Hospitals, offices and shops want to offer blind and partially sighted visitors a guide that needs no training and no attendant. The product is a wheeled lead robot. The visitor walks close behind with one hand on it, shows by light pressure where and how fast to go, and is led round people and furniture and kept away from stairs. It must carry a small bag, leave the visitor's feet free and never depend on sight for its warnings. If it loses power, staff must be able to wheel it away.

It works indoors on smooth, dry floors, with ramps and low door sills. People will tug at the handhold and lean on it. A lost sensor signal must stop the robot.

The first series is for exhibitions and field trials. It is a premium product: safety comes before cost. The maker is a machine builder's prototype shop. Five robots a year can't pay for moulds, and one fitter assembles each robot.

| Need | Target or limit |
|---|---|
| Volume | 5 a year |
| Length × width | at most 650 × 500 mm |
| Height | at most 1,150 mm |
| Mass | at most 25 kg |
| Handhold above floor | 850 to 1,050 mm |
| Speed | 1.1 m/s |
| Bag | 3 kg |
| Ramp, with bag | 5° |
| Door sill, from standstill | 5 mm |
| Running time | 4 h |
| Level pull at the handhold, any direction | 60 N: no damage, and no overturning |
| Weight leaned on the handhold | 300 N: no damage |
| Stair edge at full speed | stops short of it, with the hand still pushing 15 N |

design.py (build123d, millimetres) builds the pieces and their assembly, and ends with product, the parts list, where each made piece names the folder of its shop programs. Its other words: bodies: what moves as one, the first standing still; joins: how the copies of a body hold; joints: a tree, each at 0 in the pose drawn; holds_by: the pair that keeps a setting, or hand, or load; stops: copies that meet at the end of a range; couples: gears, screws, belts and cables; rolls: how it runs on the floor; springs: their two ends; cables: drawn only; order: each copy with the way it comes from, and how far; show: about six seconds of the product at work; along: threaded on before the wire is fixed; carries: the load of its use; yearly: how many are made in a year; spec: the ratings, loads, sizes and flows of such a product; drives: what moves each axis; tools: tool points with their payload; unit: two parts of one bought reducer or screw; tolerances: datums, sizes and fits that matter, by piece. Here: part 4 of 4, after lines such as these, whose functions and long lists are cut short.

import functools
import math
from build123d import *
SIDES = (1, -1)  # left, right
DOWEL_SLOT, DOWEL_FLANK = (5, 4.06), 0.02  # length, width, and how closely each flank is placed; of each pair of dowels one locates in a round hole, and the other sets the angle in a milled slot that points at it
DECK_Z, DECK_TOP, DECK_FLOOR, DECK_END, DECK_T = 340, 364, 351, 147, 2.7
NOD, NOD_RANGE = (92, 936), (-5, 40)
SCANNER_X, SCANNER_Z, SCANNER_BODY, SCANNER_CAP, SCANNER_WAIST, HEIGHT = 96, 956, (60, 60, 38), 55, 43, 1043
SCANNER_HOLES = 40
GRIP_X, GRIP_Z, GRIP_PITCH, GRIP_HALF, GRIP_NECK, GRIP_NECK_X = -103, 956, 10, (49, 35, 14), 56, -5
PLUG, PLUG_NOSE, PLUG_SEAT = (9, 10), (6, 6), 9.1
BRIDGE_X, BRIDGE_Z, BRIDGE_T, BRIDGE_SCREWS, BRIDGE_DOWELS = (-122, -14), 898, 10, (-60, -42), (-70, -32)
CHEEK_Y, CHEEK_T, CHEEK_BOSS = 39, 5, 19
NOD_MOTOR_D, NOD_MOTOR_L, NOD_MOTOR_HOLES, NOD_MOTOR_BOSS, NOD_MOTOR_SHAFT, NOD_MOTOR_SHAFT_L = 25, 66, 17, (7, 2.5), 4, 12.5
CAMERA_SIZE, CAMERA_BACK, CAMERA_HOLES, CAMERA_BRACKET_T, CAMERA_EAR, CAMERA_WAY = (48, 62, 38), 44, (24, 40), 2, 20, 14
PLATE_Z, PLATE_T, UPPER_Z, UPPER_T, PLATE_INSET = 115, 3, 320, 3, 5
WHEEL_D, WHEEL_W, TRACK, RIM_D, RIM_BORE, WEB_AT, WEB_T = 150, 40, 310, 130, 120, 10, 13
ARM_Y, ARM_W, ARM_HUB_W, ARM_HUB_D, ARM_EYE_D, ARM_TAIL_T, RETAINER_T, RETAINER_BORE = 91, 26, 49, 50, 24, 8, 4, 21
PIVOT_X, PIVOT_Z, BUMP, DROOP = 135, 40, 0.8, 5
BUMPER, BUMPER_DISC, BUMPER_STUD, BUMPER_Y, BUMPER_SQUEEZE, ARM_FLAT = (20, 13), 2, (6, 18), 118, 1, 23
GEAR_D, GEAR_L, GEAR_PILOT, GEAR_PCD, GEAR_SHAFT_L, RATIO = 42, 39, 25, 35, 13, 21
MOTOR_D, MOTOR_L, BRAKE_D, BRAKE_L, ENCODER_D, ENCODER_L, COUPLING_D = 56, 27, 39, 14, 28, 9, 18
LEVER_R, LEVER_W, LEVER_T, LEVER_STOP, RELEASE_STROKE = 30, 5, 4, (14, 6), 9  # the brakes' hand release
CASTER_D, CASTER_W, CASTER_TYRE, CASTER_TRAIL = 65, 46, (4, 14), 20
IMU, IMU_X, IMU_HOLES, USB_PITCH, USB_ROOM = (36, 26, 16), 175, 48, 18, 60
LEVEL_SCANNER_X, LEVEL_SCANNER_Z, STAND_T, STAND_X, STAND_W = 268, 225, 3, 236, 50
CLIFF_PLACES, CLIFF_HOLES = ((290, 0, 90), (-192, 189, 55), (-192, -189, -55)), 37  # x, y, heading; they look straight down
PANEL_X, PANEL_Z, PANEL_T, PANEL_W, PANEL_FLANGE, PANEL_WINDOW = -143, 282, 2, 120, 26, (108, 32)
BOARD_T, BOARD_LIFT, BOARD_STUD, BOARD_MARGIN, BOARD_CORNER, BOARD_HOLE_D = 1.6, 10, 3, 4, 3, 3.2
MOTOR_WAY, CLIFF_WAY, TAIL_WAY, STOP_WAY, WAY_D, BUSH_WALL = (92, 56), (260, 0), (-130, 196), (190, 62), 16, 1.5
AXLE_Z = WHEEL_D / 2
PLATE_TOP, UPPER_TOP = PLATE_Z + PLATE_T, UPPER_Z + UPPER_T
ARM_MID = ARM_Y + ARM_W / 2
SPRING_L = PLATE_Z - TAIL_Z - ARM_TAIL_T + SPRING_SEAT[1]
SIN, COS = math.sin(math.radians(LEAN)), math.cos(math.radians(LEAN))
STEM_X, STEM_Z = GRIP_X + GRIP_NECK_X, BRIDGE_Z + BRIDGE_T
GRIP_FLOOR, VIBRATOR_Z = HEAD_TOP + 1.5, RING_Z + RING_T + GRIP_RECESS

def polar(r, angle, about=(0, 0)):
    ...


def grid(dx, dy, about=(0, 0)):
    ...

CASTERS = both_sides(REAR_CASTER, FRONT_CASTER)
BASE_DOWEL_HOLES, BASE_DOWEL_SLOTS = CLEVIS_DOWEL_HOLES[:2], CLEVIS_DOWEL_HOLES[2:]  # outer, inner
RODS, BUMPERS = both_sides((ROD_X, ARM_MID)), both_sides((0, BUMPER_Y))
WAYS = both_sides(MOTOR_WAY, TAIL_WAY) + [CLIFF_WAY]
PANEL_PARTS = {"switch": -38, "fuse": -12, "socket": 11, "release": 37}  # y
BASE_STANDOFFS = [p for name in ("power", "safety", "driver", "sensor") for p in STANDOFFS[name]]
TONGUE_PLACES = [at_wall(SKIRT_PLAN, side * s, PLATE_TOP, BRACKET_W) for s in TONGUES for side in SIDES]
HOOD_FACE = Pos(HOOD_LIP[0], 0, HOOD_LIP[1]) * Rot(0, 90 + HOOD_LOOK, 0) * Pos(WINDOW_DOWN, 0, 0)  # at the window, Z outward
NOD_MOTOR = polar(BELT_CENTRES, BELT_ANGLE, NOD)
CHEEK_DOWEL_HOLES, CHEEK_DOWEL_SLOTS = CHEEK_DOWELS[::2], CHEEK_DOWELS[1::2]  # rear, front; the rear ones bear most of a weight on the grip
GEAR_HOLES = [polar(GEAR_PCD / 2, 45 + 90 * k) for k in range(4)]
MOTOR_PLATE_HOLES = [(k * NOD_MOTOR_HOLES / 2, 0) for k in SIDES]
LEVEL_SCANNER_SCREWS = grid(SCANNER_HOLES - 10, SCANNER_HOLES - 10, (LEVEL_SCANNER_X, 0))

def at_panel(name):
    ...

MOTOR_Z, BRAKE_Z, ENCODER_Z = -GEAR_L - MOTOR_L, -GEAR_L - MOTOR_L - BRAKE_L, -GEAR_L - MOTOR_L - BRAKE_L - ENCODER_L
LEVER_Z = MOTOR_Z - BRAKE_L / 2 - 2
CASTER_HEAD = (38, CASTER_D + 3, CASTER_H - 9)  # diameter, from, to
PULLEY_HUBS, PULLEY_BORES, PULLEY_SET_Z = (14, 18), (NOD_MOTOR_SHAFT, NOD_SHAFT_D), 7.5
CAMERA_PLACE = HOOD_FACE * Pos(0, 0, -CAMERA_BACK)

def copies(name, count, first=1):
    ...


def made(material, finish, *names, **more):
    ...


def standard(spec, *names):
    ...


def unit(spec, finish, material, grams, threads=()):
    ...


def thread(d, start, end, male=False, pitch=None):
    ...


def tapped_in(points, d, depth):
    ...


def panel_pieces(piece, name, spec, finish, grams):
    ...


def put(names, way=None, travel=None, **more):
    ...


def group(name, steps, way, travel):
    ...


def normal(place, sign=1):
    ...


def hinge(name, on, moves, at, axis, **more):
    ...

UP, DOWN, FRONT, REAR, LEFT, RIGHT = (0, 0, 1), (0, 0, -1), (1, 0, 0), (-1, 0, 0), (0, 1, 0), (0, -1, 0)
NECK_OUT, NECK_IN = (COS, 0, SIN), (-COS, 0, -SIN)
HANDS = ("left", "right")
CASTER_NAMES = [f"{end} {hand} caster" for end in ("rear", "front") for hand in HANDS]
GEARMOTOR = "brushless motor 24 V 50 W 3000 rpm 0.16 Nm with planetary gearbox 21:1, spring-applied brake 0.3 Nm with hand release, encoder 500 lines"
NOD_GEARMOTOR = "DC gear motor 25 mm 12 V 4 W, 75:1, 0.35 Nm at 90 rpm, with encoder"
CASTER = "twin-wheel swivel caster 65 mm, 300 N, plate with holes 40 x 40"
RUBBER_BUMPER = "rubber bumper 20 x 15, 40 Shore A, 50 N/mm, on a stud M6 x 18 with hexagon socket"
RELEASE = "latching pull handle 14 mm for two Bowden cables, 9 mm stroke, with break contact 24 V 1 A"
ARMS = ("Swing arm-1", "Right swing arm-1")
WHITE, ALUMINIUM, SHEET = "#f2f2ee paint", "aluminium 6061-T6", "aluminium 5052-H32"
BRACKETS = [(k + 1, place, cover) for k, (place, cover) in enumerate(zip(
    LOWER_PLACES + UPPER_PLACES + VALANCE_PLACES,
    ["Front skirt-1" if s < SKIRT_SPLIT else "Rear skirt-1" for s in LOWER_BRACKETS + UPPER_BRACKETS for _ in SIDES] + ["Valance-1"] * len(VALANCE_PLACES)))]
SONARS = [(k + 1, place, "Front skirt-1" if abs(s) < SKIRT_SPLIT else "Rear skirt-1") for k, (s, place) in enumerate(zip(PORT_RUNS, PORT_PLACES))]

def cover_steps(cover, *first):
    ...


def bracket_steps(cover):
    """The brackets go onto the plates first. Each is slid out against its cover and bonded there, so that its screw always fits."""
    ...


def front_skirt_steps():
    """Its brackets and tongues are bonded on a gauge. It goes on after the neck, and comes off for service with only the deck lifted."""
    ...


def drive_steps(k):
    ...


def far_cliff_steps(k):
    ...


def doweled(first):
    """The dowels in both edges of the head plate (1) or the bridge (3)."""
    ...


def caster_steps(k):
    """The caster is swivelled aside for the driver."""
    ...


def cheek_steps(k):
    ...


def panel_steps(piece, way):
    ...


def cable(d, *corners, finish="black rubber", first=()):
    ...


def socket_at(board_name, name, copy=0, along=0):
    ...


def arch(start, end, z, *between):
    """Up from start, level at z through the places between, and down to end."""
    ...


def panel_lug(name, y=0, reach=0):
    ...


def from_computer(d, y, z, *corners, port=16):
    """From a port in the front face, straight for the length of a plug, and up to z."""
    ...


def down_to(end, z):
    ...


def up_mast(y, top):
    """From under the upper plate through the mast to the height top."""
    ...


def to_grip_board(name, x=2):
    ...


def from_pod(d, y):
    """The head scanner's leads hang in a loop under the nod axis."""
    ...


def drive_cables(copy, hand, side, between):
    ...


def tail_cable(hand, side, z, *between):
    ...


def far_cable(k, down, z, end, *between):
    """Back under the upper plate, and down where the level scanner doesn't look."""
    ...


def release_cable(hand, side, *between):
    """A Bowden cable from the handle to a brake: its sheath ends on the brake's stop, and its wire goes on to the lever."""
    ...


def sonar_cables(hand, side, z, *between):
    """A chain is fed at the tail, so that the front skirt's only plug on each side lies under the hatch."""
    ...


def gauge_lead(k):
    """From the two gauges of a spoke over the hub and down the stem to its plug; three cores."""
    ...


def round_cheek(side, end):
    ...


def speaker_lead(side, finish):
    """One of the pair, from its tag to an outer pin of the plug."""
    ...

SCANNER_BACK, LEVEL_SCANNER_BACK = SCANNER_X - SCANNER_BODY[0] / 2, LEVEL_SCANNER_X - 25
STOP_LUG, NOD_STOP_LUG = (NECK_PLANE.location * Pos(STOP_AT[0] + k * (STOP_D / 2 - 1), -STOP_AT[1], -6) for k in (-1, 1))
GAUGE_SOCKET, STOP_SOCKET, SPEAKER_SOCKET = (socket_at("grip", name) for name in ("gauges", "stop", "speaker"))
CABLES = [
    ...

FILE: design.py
    cable(4, *from_computer(4, 0, 255, *up_mast(0.5, 877), (113, 3, 877), (CAMERA_PLACE * Pos(0, 3, 0)).position), finish="grey rubber"),
    cable(4, (20, -6, 906), (4, -6, 906), (4, -6, 876), *from_computer(4, -USB_PITCH, 255, *up_mast(-5.5, 858))[::-1], first=from_pod(4, -6), finish="grey rubber"),
    cable(5, socket_at("sensor", "head"), (*socket_at("sensor", "head")[:2], 225), *up_mast(6.5, 862)[1:], *to_grip_board("supply")),
    cable(3, *arch(socket_at("sensor", "scanner"), (222, 16, 234), 200), (LEVEL_SCANNER_BACK, 16, 234)),
    cable(3, *arch(socket_at("sensor", "left"), socket_at("driver", "bus", 0), 160, (180, 90)), finish="grey rubber"),
    cable(3, *arch(socket_at("sensor", "right"), socket_at("driver", "bus", 1), 160), finish="grey rubber"),
    cable(4, *arch(socket_at("sensor", "safety"), socket_at("safety", "bus"), 217, (60, 125)), finish="grey rubber"),
    cable(3, *arch(socket_at("sensor", "inertial"), (IMU_X + 8, 0, PLATE_TOP + IMU[2]), 154), finish="grey rubber"),
    cable(2.5, (CLIFF_PLACES[0][0] - 6.5, 0, PLATE_Z - 8), *arch((*CLIFF_WAY, PLATE_Z - 8), socket_at("sensor", "front cliff"), 156), finish="grey rubber"),
    tail_cable("left", 1, 176), tail_cable("right", -1, 174, (-135, -150), (-135, 60)),
    far_cable(0, (210, 24), 258, socket_at("safety", "ahead"), (204, 90), (100, 126), (-60, 136)),
    far_cable(1, (222, 42), 232, socket_at("sensor", "left cliff")), far_cable(2, (212, -38), 196, socket_at("sensor", "right cliff")),
    *drive_cables(0, "left", 1, {"motor": [(100, 100)], "brake": [(140, 64)]}), *drive_cables(1, "right", -1, {"motor": [(90, -95), (128, -95)], "encoder": [(128, -72)]}),
    *release_cable("left", 1, (-86, 39.5), (-38, 94), (56, 94)), *release_cable("right", -1, (-83, 34.5), (-36, 88), (22, 88), (44, 40), (44, -58.5)),
    cable(2.5, *((x, y, PANEL_Z - 3.5) for x, y in (panel_lug("release")[:2], (-89, PANEL_PARTS["release"]), (-89, 68), (-130, 80))), *down_to(socket_at("safety", "release"), 235), finish="yellow rubber"),
    *sonar_cables("left", 1, 200), *sonar_cables("right", -1, 185, (252, 40), (252, -60)),
    cable(4, *arch(socket_at("safety", "stop"), (*STOP_WAY, 380), 250, (-120, 145), (20, 122)), (STOP_LUG * Pos(-30, 0, 0)).position, STOP_LUG.position, finish="yellow rubber"),
    cable(3, NOD_STOP_LUG.position, (NOD_STOP_LUG * Pos(12, 0, 0)).position, (48, 54, 805), (30, 54, 850), (14, 50, STOP_SOCKET[2]), (STOP_SOCKET[0], 50, STOP_SOCKET[2]), STOP_SOCKET, finish="yellow rubber"),
    cable(3, (CAMERA_PLACE * Pos(0, -3, 0)).position, (113, -3, 877), (80, -13, 877), (12, -13, 877), *to_grip_board("camera", 4)),
    cable(3, (NOD_MOTOR[0] - NOD_MOTOR_D / 2, -17, NOD_MOTOR[1]), (40, -17, NOD_MOTOR[1]), *round_cheek(-1, socket_at("grip", "nod"))),
    cable(3, (12, 1, 911), *to_grip_board("scanner", -10), first=from_pod(3, 1)),
    cable(3, (STEM_X, 0, BRIDGE_Z), (STEM_X, 0, 887), (-81, 0, 887), (-81, -49, 887), (-84, -49, GAUGE_SOCKET[2]), (GAUGE_SOCKET[0], -49, GAUGE_SOCKET[2]), GAUGE_SOCKET, finish="red rubber"),
    *(gauge_lead(k) for k in range(4)), cable(1, (STEM_X, 0, VIBRATOR_Z), (STEM_X, 0, STEM_Z + PLUG[1]), finish="blue rubber"),
    speaker_lead(1, "red rubber"), speaker_lead(-1, "black rubber"),
]

product = {
    "name": "Lead robot for visually impaired people",
    "yearly": 5,  # built for exhibitions and field trials
    "pieces": {
        **made("ABS", WHITE, "Front skirt", "Rear skirt", "Valance", "Deck", "Neck front"),
        **made("PA12", WHITE, "Neck back", "Head tray", "Head front", "Head cover", "Pod"),
        **made("PA12", "#c0141e paint", "Grip", "Grip collar"),
        **made("PA12", "grey plastic", "Lower rib", "Upper rib", "Wheel box"),
        **made("ABS", "black plastic", "Sonar sleeve", "Deck boss", "Lap strip"),
        **made("acrylic", "black plastic", "Window", "Slit window"),  # they pass infrared
        **made(ALUMINIUM, "black anodised aluminium", "Upper plate", "Post", "Skid"),
        **made(ALUMINIUM, "black anodised", "Wheel"),
        **made(ALUMINIUM, "aluminium", "Mast foot", "Mast", "Head plate", "Cheek", "Grip bridge", "Grip stem", "Cradle", "Nod spacer", "Motor plate", "Swing arm", "Right swing arm", "Clevis", "Retainer", "Caster block"),
        **made("aluminium 7075-T6", "aluminium", "Flexure"),
        **made(SHEET, "aluminium", "Cover bracket", "Cover tongue", "Camera bracket", "Cliff bracket", "Battery tray", "Battery strap", "Scanner stand", "Switch panel"),
        **made("steel C45", "blackened steel", "Axle", "Coupling", "Axle spacer", "Pivot pin"),
        **made("stainless steel 303", "stainless steel", "Guide rod", "Nod shaft"),
        **made("mild steel S235", "zinc steel", "Base plate", "Stopper"),
        **made("spring steel", "steel", "Spring"),
        **made("rubber NR", "black rubber", "Buffer", "Skid pad"),
        **made("rubber NR", "#b8b8b0 rubber", "Stopper pad"),
        **made("foam", "black foam", "Battery pad"),
        **made("FR4", "green", "Power board", "Safety board", "Driver board", "Sensor board", "Grip board"),
        **made("PTFE", "black plastic", "Glide ring"),
        "Gearhead case": unit(GEARMOTOR, "steel", "steel", 230, tapped_in(GEAR_HOLES, 4, -10)),
        "Gearhead output": unit(GEARMOTOR, "steel", "steel", 130),
        "Motor stator": unit(GEARMOTOR, "black paint", "steel", 230),
        "Motor rotor": unit(GEARMOTOR, "steel", "steel", 90),
        "Brake": unit(GEARMOTOR, "zinc steel", "steel", 100),
        "Brake lever": unit(GEARMOTOR, "zinc steel", "steel", 12),
        "Encoder": unit(GEARMOTOR, "black plastic", "PA6", 12),
        "Nod motor": unit(NOD_GEARMOTOR, "steel", "steel", 98, tapped_in(MOTOR_PLATE_HOLES, 3, -6)),
        "Nod motor shaft": unit(NOD_GEARMOTOR, "steel", "steel", 2),
        "Motor pulley": unit("GT2 timing pulley 20 teeth, bore 4", "aluminium", "aluminium", 6, [thread(3, (0, PULLEY_HUBS[0] / 2, PULLEY_SET_Z), (0, PULLEY_BORES[0] / 2, PULLEY_SET_Z))]),
        "Nod pulley": unit("GT2 timing pulley 40 teeth, bore 8", "aluminium", "aluminium", 15, [thread(3, (0, PULLEY_HUBS[1] / 2, PULLEY_SET_Z), (0, PULLEY_BORES[1] / 2, PULLEY_SET_Z))]),
        "Belt": unit("GT2 timing belt 230 x 6", "black rubber", "rubber", 3),
        "Nod bearing outer": unit("flanged ball bearing F688ZZ 8 x 16 x 5", "steel", "steel", 3),
        "Nod bearing inner": unit("flanged ball bearing F688ZZ 8 x 16 x 5", "steel", "steel", 1.5),
        "Caster plate": unit(CASTER, "zinc steel", "steel", 110),
        "Caster body": unit(CASTER, "dark grey plastic", "PA6", 70),
        "Caster wheels": unit(CASTER, "#c4c4c8 plastic", "PA6", 60),
        "Caster tyre": unit(CASTER, "black rubber", "polyurethane", 13),
        "Tyre": unit("polyurethane tyre for bonding, 150 x 40 x 130, 85 Shore A", "black rubber", "polyurethane", 205),
        "Pivot bush": unit("sintered bronze flanged bush 8 x 12 x 8", "bronze", "bronze", 4.6),
        "Wave washer": unit("wave spring washer for 28 mm bearings, 21 x 27 x 0.3", "steel", "spring steel", 0.6),
        "Bumper": unit(RUBBER_BUMPER, "black rubber", "rubber", 4.5),
        "Bumper stud": unit(RUBBER_BUMPER, "zinc steel", "steel", 8.5, [thread(BUMPER_STUD[0], (0, 0, 0), (0, 0, BUMPER_STUD[1]), True)]),
        "Cable bush": unit("push-in cable bush 16 x 13", "black plastic", "PA6", 0.6),
        "Mast bush": unit("push-in cable bush 26 x 23", "black plastic", "PA6", 1.8),
        "Liner": unit("PVC sleeving 4 x 3.4", "black plastic", "PVC", 0.03),
        "Wheel key": unit("parallel key DIN 6885 A 4 x 4 x 10", "steel", "steel", 1.1),
        "Coupling key": unit("parallel key DIN 6885 A 2 x 2 x 8", "steel", "steel", 0.2),
        "Wheel washer": unit("large washer 5.3 x 20 x 1.5", "zinc steel", "steel", 3.4),
        "Board spacer": unit("hexagon spacer M3 x 10 + 3, male and female", "nickel", "brass", 2, [thread(3, (0, 0, 0), (0, 0, -BOARD_STUD), True), thread(3, (0, 0, BOARD_LIFT), (0, 0, BOARD_LIFT - 7))]),
        "Battery": unit("lithium-ion battery pack 24 V 10 Ah, 20 A, with protection circuit, thermistor and fused charge port", "#28508c plastic", "ABS", 2100),
        "Computer": unit("fanless embedded computer 24 V 15 W", "dark grey paint", "aluminium", 750),
        "Inertial unit": unit("six-axis inertial unit 5 V 0.2 W", "#d86a1e paint", "aluminium", 30),
        "Level scanner": unit("laser scanner 270 degrees, 4 m, 12 V 2.5 W", "black plastic", "PC", 160, tapped_in([(x - LEVEL_SCANNER_X, y) for x, y in LEVEL_SCANNER_SCREWS], 3, 7)),
        "Head scanner": unit("laser scanner 270 degrees, 30 m, 12 V 8 W", "#14182c plastic", "PC", 260, tapped_in(grid(SCANNER_HOLES, SCANNER_HOLES), 3, 8)),
        "Range camera": unit("time-of-flight range camera 12 V 6 W", "black paint", "aluminium", 190, tapped_in(grid(*CAMERA_HOLES), 3, 6)),
        "Sonar": unit("ultrasonic range sensor 16 mm, 40 kHz, 5 V 0.02 W, bus output", "#303034 plastic", "ABS", 8),
        "Cliff sensor": unit("infrared range sensor 40 to 300 mm, 5 V 0.15 W", "black plastic", "ABS", 4),
        "Far cliff sensor": unit("time-of-flight range sensor 0.1 to 4 m, 5 V 0.35 W, output 0.5 to 4.5 V", "black plastic", "ABS", 6),

        "Speaker": unit("loudspeaker 36 x 5, 32 ohm 0.5 W", "black plastic", "ABS", 9),
        "Vibrator": unit("coin vibrator 10 x 3, 5 V 0.3 W", "steel", "steel", 1),
        "Strain gauge": unit("foil strain gauge, grid 1.5 mm, 1000 ohm", "#c88a28 plastic", "polyimide", 0.01),
        "Grip plug": unit("keyed round plug 9 mm, eight poles", "nickel", "brass", 3),
        "Grip socket": unit("keyed round socket 9 mm, eight poles", "nickel", "brass", 2.5),
        **panel_pieces("Release handle", "release", RELEASE, "nickel", 20),
        "Release knob": unit(RELEASE, "black plastic", "PA6", 8),
        **panel_pieces("Main switch", "switch", "latching main switch 19 mm, 24 V 20 A", "stainless steel", 28),
        **panel_pieces("Fuse holder", "fuse", "panel fuse holder with slow fuse 10 A", "black plastic", 16),
        **panel_pieces("Charging socket", "socket", "keyed charging socket 12 mm, 30 V 5 A", "nickel", 10),
        **panel_pieces("Stop button", "stop", "emergency stop button 16 mm, three break contacts 24 V 2 A", "red plastic", 22),
        **standard("BEARING 6001", "Axle bearing outer", "Axle bearing inner"),
        **standard("ISO4035 M6", "Bumper nut"),
        **standard("ISO4762 M6x25", "Foot screw"),
        **standard("ISO4762 M6x16", "Post screw"),
        **standard("ISO4762 M6x10", "Stopper screw"),
        **standard("ISO4762 M5x14", "Skid screw"),
        **standard("ISO4762 M5x12", "Clevis screw", "Rod screw", "Block screw", "Caster screw"),
        **standard("ISO4762 M5x10", "Rib screw"),
        **standard("ISO4762 M4x16", "Stem screw"),
        **standard("ISO4762 M4x14", "Head tray screw"),
        **standard("ISO4762 M4x12", "Cheek screw"),
        **standard("ISO4762 M4x10", "Bracket screw", "Motor plate screw"),
        **standard("ISO4762 M4x8", "Tray screw", "Stand screw", "Panel screw", "Wheel box screw"),
        **standard("ISO4762 M4x6", "Computer screw", "Deck screw"),
        **standard("ISO4762 M3x14", "Head scanner screw", "Ring screw"),
        **standard("ISO4762 M3x12", "Hub screw"),
        **standard("ISO4762 M3x10", "Cover screw", "Camera bracket screw"),
        **standard("ISO4762 M3x8", "Level scanner screw"),
        **standard("ISO4762 M3x6", "Inertial unit screw", "Board screw", "Camera screw", "Cliff bracket screw"),
        **standard("ISO4762 M3x5", "Cliff screw"),
        **standard("ISO7380 M5x12", "Wheel screw"),
        **standard("ISO7380 M4x10", "Back screw"),
        **standard("ISO10642 M4x60", "Gearhead screw"),
        **standard("ISO10642 M3x8", "Pod screw", "Nod motor screw"),
        **standard("ISO4026 M4x8", "Pivot set screw"),
        **standard("ISO4026 M4x6", "Cradle set screw"),
        **standard("ISO4026 M3x5", "Pulley set screw"),
        **standard("ISO7089 M4", "Nod motor washer"),
        **standard("ISO2338 6x20", "Stop pin"),
        **standard("ISO2338 4x12", "Clevis dowel", "Cheek dowel"),
        **standard("MAGNET 8x4", "Deck magnet"),
        **standard("CLINCH M4", "Bracket nut", "Panel nut"),
        **standard("CLINCH M3", "Camera bracket nut"),
        **standard("INSERT M5x8", "Rib insert"),
        **standard("INSERT M4x6", "Back insert"),
        **standard("INSERT M3x4", "Grip insert", "Cover insert"),
    },
    "bodies": {
        "frame": ["Base plate-1"],
        **{f"{hand} arm": [ARMS[k - 1], *(f"{name}-{k}" for name in ("Retainer", "Wave washer", "Gearhead case", "Motor stator", "Brake", "Encoder", "Pivot pin", "Pivot set screw")),
                           *copies("Axle bearing outer", 2, 2 * k - 1), *copies("Gearhead screw", 4, 4 * k - 3)] for k, hand in enumerate(HANDS, 1)},
        **{f"{hand} brake lever": [f"Brake lever-{k}"] for k, hand in enumerate(HANDS, 1)},
        "release knob": ["Release knob-1"],
        **{f"{hand} wheel": [*(f"{name}-{k}" for name in ("Wheel", "Tyre", "Glide ring", "Axle", "Wheel key", "Coupling key", "Coupling", "Gearhead output", "Wheel washer", "Wheel screw")), *copies("Axle bearing inner", 2, 2 * k - 1), *copies("Axle spacer", 2, 2 * k - 1)] for k, hand in enumerate(HANDS, 1)},
        **{f"{hand} rotor": [f"Motor rotor-{k}"] for k, hand in enumerate(HANDS, 1)},
        **{name: [f"Caster body-{k}"] for k, name in enumerate(CASTER_NAMES, 1)},
        **{f"{name} wheels": [f"Caster wheels-{k}", *copies("Caster tyre", 2, 2 * k - 1)] for k, name in enumerate(CASTER_NAMES, 1)},
        "pod": ["Cradle-1", "Nod shaft-1", "Head scanner-1", "Pod-1", "Nod pulley-1", "Pulley set screw-2", *copies("Stop pin", 2), *copies("Nod spacer", 2), *copies("Nod bearing inner", 2), *copies("Cradle set screw", 2), *copies("Head scanner screw", 4), *copies("Pod screw", 4)],
        "nod rotor": ["Nod motor shaft-1", "Motor pulley-1", "Pulley set screw-1"],
    },
    "joins": [
        ["Mast-1", "Mast foot-1", "weld"], ["Mast-1", "Head plate-1", "weld"],  # TIG fillets
        *([f"Pivot bush-{k}", f"Clevis-{(k + 1) // 2}", "press"] for k in range(1, 5)),
        *([f"Clevis dowel-{k}", f"Clevis-{2 - k % 2}", "press"] for k in range(1, 5)),
        *([f"Cheek dowel-{k + first}", plate, "press"] for first, plate in ((0, "Head plate-1"), (2, "Grip bridge-1")) for k in (1, 2, 5, 6)),
        *([f"Axle bearing inner-{k}", f"Axle-{(k + 1) // 2}", "press"] for k in range(1, 5)),  # and clamped by the wheel's screw, through the spacers
        *([f"{a}-{k}", f"{b}-{k}", "glue"] for k in (1, 2) for a, b in (("Tyre", "Wheel"), ("Nod bearing outer", "Cheek"), ("Buffer", "Guide rod"))),
        *([f"Caster tyre-{k}", f"Caster wheels-{(k + 1) // 2}", "press"] for k in range(1, 9)),
        *([name, "Base plate-1", "press"] for name in copies("Cable bush", len(WAYS))),  # the bushes latch behind their plates
        [f"Cable bush-{len(WAYS) + 1}", "Upper plate-1", "press"],
        ["Mast bush-1", "Mast foot-1", "press"], ["Mast bush-2", "Head plate-1", "press"],
        *([name, "Cradle-1", "glue"] for name in copies("Stop pin", 2)),  # retaining compound
        # Thread locker; the set screws and the screws of gearheads, clevises and casters have it too
        *([f"{a}-{k}", f"{b}-{k}", "glue"] for k in (1, 2) for a, b in (("Wheel screw", "Axle"), ("Rod screw", "Guide rod"))),
        # Self-clinching nuts
        *([f"Bracket nut-{k}", f"Cover bracket-{k}", "press"] for k, _, _ in BRACKETS),
        *([name, "Upper plate-1", "press"] for name in copies("Panel nut", 2)),
        *([name, "Camera bracket-1", "press"] for name in copies("Camera bracket nut", 4)),
        *([f"Stopper pad-{k}", f"Stopper-{k}", "glue"] for k in range(1, 5)),
        *([f"Skid pad-{k}", f"Skid-{k}", "glue"] for k in (1, 2)),
        ["Battery pad-1", "Battery strap-1", "glue"], ["Grip plug-1", "Grip stem-1", "glue"], ["Grip socket-1", "Grip bridge-1", "glue"],
        # Covers: methacrylate adhesive, with a primer on nylon; the sonars sit in silicone, and push out
        *([f"Cover bracket-{k}", cover, "glue"] for k, _, cover in BRACKETS),
        *(join for k, _, cover in SONARS for join in ([f"Sonar sleeve-{k}", cover, "glue"], [f"Sonar-{k}", f"Sonar sleeve-{k}", "glue"])),
        *([name, "Front skirt-1", "glue"] for name in (*copies("Lap strip", 2), *copies("Cover tongue", len(TONGUE_PLACES)), "Slit window-1")),
        *([name, "Deck-1", "glue"] for name in copies("Deck boss", 6)),  # while they stand on the upper plate
        *(join for k in range(1, 5) for join in ([f"Deck magnet-{k}", f"Deck boss-{k}", "glue"], [f"Deck magnet-{k}", f"Deck screw-{k}", "magnet"])),
        *([name, "Neck front-1", "glue"] for name in ("Lower rib-1", "Upper rib-1", "Head front-1")),
        ["Head tray-1", "Neck back-1", "glue"], ["Window-1", "Head front-1", "glue"], ["Speaker-1", "Head tray-1", "glue"], ["Vibrator-1", "Grip-1", "glue"],
        *([name, "Flexure-1", "glue"] for name in (*copies("Strain gauge", 8), "Liner-1")),
        *([name, rib_name, "press"] for k, rib_name in enumerate(("Lower rib-1", "Upper rib-1"), 1) for name in (f"Rib insert-{k}", *copies("Back insert", 2, 2 * k - 1))),
        *([name, "Grip-1", "press"] for name in copies("Grip insert", 4)),
        *([name, "Head cover-1", "press"] for name in copies("Cover insert", 3)),
    ],
    "joints": [
        # A wheel droops 12 mm where the floor falls away; the foot of a 5 degree ramp takes 7.6. On a sill or a crest it squeezes its bumper, and carries the frame over
        *(hinge(f"{hand} arm", "frame", f"{hand} arm", (PIVOT_X, side * ARM_MID, PIVOT_Z), LEFT, range=[-DROOP, BUMP]) for hand, side in zip(HANDS, SIDES)),
        {"name": "brake release", "type": "slide", "on": "frame", "moves": "release knob", "at": list(at_panel("release").position), "axis": list(REAR), "range": [0, RELEASE_STROKE], "holds_by": ["Release handle-1", "Release knob-1"]},
        *(joint for hand, side in zip(HANDS, SIDES) for joint in (
            hinge(f"{hand} brake lever", f"{hand} arm", f"{hand} brake lever", (0, side * (ARM_Y + LEVER_Z), AXLE_Z), RIGHT),
            hinge(f"{hand} wheel", f"{hand} arm", f"{hand} wheel", (0, side * TRACK / 2, AXLE_Z), LEFT),
            hinge(f"{hand} rotor", f"{hand} arm", f"{hand} rotor", (0, side * (ARM_Y + MOTOR_Z + MOTOR_L / 2), AXLE_Z), LEFT))),
        *(joint for name, (x, y) in zip(CASTER_NAMES, CASTERS) for joint in (
            hinge(name, "frame", name, (x, y, CASTER_HEAD[2]), UP),
            hinge(f"{name} wheels", name, f"{name} wheels", (x - CASTER_TRAIL, y, CASTER_D / 2), LEFT))),
        hinge("nod", "frame", "pod", (NOD[0], 0, NOD[1]), LEFT, range=list(NOD_RANGE)),  # it finds its zero against the ends of the cheeks' slots
        hinge("nod rotor", "frame", "nod rotor", (NOD_MOTOR[0], CHEEK_Y, NOD_MOTOR[1]), LEFT),
    ],
    "stops": [{"joint": f"{hand} arm", "at": at, "between": [ARMS[k - 1], f"{stop}-{k}"]} for k, hand in enumerate(HANDS, 1) for at, stop in ((-DROOP, "Buffer"), (BUMP, "Bumper"))],
    "couples": [
        *({"follows": f"{hand} rotor", "drive": f"{hand} wheel", "ratio": RATIO, "between": [f"Motor rotor-{k}", f"Gearhead output-{k}"], "unit": True} for k, hand in enumerate(HANDS, 1)),
        *({"follows": f"{hand} brake lever", "drive": "brake release", "ratio": round(math.degrees(1 / LEVER_R), 2), "cable": True} for hand in HANDS),
        {"follows": "nod rotor", "drive": "nod", "between": ["Motor pulley-1", "Nod pulley-1"], "belt": "Belt-1"},
    ],
    "drives": [
        *({"joint": f"{hand} wheel", "by": [f"Motor stator-{k}", f"Motor rotor-{k}"], "rated": 1.5, "peak": 3, "speed": 840, "brake": True} for k, hand in enumerate(HANDS, 1)),
        {"joint": "nod", "by": ["Nod motor-1", "Nod motor shaft-1"], "rated": 0.5, "peak": 1, "speed": 120},
    ],
    "springs": [{"copy": f"Spring-{k}", "from": [f"{hand} arm", [x, y, PLATE_Z - SPRING_L]], "to": ["frame", [x, y, PLATE_Z]]} for k, (hand, (x, y)) in enumerate(zip(HANDS, RODS), 1)],
    "rolls": {"along": list(FRONT), "wheels": [*([f"{hand} wheel", f"Tyre-{k}"] for k, hand in enumerate(HANDS, 1)), *([f"{name} wheels", *copies("Caster tyre", 2, 2 * k - 1)] for k, name in enumerate(CASTER_NAMES, 1))]},
    "tools": [{"on": "Deck-1", "at": [0, 0, DECK_FLOOR], "payload_kg": 3}],
    "carries": [{"on": ["Deck-1"], "newtons": 30}, {"on": ["Grip-1"], "newtons": 60}],
    "tolerances": {name: {"features": [{"at": [*polar(side * DOWEL_SLOT[1] / 2, angle + 90, at), t / 2], "place": DOWEL_FLANK} for at in slots for side in SIDES]}
                   for name, slots, angle, t in (("Base plate", BASE_DOWEL_SLOTS, 90, PLATE_T), ("Cheek", CHEEK_DOWEL_SLOTS, 0, CHEEK_T))},
    "cables": CABLES,
    "order": [
        put("Base plate-1"), put(copies("Cable bush", len(WAYS)), UP, 10), put(copies("Cliff sensor", 3), DOWN, 20), put(copies("Cliff screw", 6), DOWN, 10),
        *bracket_steps("Valance-1"), put("Valance-1", DOWN, 75),
        *drive_steps(1), *drive_steps(2), put(copies("Bumper nut", 2), UP, 15),
        *(step for k, hand in enumerate(HANDS, 1) for step in group(f"{hand} skid", [put(f"Skid-{k}"), put(f"Skid pad-{k}", DOWN, 10)], DOWN, 90)), put(copies("Skid screw", 4), UP, 18),
        put(copies("Wheel box", 2), UP, 40), put(copies("Wheel box screw", 4), UP, 10),
        put(copies("Post", 6), UP, 20), put(copies("Post screw", 6), DOWN, 20),
        *(step for k in range(1, 5) for step in caster_steps(k)),
        put(copies("Stopper", 4), DOWN, 80), put(copies("Stopper screw", 8), UP, 12), put(copies("Stopper pad", 4), DOWN, 10),
        put("Battery tray-1", UP, 70), put("Battery-1", UP, 70),
        *group("strap", [put("Battery strap-1"), put("Battery pad-1", DOWN, 50)], UP, 50), put(copies("Tray screw", 4), UP, 12),
        put("Computer-1", UP, 50), put(copies("Computer screw", 4), UP, 10), put("Inertial unit-1", UP, 20), put(copies("Inertial unit screw", 2), UP, 10),
        *group("level scanner", [put("Scanner stand-1"), put("Level scanner-1", UP, 20), put(copies("Level scanner screw", 4), DOWN, 12)], UP, 30), put(copies("Stand screw", 2), UP, 10),
        put(copies("Board spacer", len(BASE_STANDOFFS)), UP, 10), put(["Power board-1", "Safety board-1", "Driver board-1", "Driver board-2", "Sensor board-1"], UP, 30), put(copies("Board screw", len(BASE_STANDOFFS)), UP, 10),
        *group("upper plate", [put("Upper plate-1"), put(copies("Panel nut", 2), UP, 5), put(f"Cable bush-{len(WAYS) + 1}", UP, 10), put(copies("Deck screw", 4), UP, 10),
                               *(step for k in (1, 2, 3) for step in far_cliff_steps(k)), put(copies("Cliff bracket screw", 6), UP, 10),
                               *group("panel", [put("Switch panel-1"), *(step for piece in ("Main switch", "Fuse holder", "Charging socket") for step in panel_steps(piece, REAR)),
                                                put(["Release handle-1", "Release knob-1"], REAR, 50), put("Release handle nut-1", FRONT, 45)], DOWN, 20),
                               put(copies("Panel screw", 2), DOWN, 10)], UP, 80),
        put(copies("Post screw", 2, 7), UP, 20),
        *group("mast", [put("Mast foot-1"), put("Mast-1", UP, 20), put("Head plate-1", UP, 20), put("Mast bush-1", DOWN, 15), put("Mast bush-2", UP, 15), *doweled(1)], UP, 30), put(copies("Foot screw", 4), UP, 30),
        *group("right cheek", cheek_steps(2), RIGHT, 20), put(copies("Cheek screw", 2, 5), RIGHT, 15),
        *group("bridge", [put("Grip bridge-1"), *doweled(3), put("Grip socket-1", UP, 15), put(copies("Board spacer", 4, len(BASE_STANDOFFS) + 1), UP, 10), put("Grip board-1", UP, 20), put(copies("Board screw", 4, len(BASE_STANDOFFS) + 1), UP, 10)], LEFT, 20), put(copies("Cheek screw", 2, 7), RIGHT, 15),
        *group("camera", [put("Camera bracket-1"), put(copies("Camera bracket nut", 2), RIGHT, 5), put(copies("Camera bracket nut", 2, 3), LEFT, 5),
                          put("Range camera-1", normal(HOOD_FACE), 15), put(copies("Camera screw", 4), normal(HOOD_FACE, -1), 10)], LEFT, 20), put(copies("Camera bracket screw", 2, 3), RIGHT, 12),
        *group("pod", [put("Cradle-1"), put("Stop pin-1", LEFT, 15), put("Stop pin-2", RIGHT, 15), put("Nod shaft-1", LEFT, 90), put(copies("Cradle set screw", 2), DOWN, 20), put("Head scanner-1", UP, 15), put(copies("Head scanner screw", 4), DOWN, 18),
                       put("Pod-1", UP, 130), put(copies("Pod screw", 2), LEFT, 12), put(copies("Pod screw", 2, 3), RIGHT, 12), put("Nod spacer-1", LEFT, 35), put("Nod spacer-2", RIGHT, 15)], LEFT, 15),
        *group("left cheek", cheek_steps(1), LEFT, 30),
        put(copies("Cheek screw", 4), LEFT, 15), put(copies("Camera bracket screw", 2), LEFT, 12),
        *group("nod motor", [put("Motor plate-1"), put(["Nod motor-1", "Nod motor shaft-1"], RIGHT, 15), put(copies("Nod motor screw", 2), LEFT, 12)], LEFT, 70),
        put("Motor pulley-1", LEFT, 20), put("Nod pulley-1", LEFT, 20), put(copies("Pulley set screw", 2), DOWN, 8),
        put("Belt-1", in_place="wound"),  # it slips on together with the pulleys
        put(copies("Nod motor washer", 2), LEFT, 5), put(copies("Motor plate screw", 2), LEFT, 12),  # once the motor is slid out to tension the belt
        *bracket_steps("Rear skirt-1"),
        *group("rear skirt", cover_steps("Rear skirt-1"), REAR, 130),
        *group("neck front", [put("Neck front-1"),
                              *(step for k, name in enumerate(("Lower rib", "Upper rib"), 1) for step in group(name.lower(), [put(f"{name}-1"), put([f"Rib insert-{k}", *copies("Back insert", 2, 2 * k - 1)], NECK_IN, 12)], NECK_IN, 140)),
                              *group("hood", [put("Head front-1"), put("Window-1", normal(HOOD_FACE), 10)], REAR, 120)], NECK_OUT, 180),
        put(copies("Rib screw", 2), NECK_IN, 55),
        *group("neck back", [put("Neck back-1"), put("Head tray-1", (-SIN, 0, COS), 30), *panel_steps("Stop button", NECK_IN), put("Speaker-1", NECK_OUT, 40)], REAR, 200), put(copies("Back screw", 4), NECK_IN, 15), put(copies("Head tray screw", 2), DOWN, 35),
        *front_skirt_steps(),
        {"group": "deck", "steps": [put("Deck-1"), put(copies("Deck boss", 6), DOWN, 20), put(copies("Deck magnet", 4), DOWN, 12)]}, put("@deck", path=[[0, 0, 5], [-60 * SIN, 0, 60 * COS]]),
        *group("head cover", [put("Head cover-1"), put(copies("Cover insert", 3), DOWN, 8)], UP, 120),
        *group("grip", [put("Grip collar-1"), *group("flexure", [put("Flexure-1"), put(copies("Strain gauge", 8), UP, 6), put("Liner-1", UP, 8)], UP, 10), put("Grip stem-1", DOWN, 15), put("Grip plug-1", DOWN, 15), put(copies("Hub screw", 2), UP, 14),
                        *group("palm", [put("Grip-1"), put(copies("Grip insert", 4), DOWN, 15), put("Vibrator-1", DOWN, 25)], UP, 25), put(copies("Ring screw", 4), DOWN, 18)], UP, 45),
        put(copies("Stem screw", 2), DOWN, 40), put(copies("Cover screw", 3), DOWN, 40),
    ],
    "show": [
        {"move": {"nod": 35}, "seconds": 1},
        {"move": {"roll": 450, "nod": 0}, "seconds": 1.8},
        {"move": {"roll": 900, "nod": 38}, "seconds": 1.8},
        {"move": {"roll": 1100, "nod": 0}, "seconds": 1.4},
    ],
    # The grip's loads are what its sensor and the mast bear. The robot steers and is no support: it stands within 0.4 degrees up to 21 N sideways there and 23 N forward;
    # under a harder pull it leans a few degrees and gives way, sideways on a glide ring, forward and back on its casters. A hard yank can still overturn it
    "spec": {"grams": 22000, "size": [568, 443, HEIGHT], "volts": 24, "watts": 58, "run_hours": 4,
             "loads": [*({"on": "Grip-1", "newtons": force, "way": list(way), "at": [GRIP_X, 0, GRIP_Z]} for force, way in ((60, LEFT), (300, DOWN))),
                       *({"joint": f"{hand} wheel", "newton_metres": 3} for hand in HANDS)]},
}
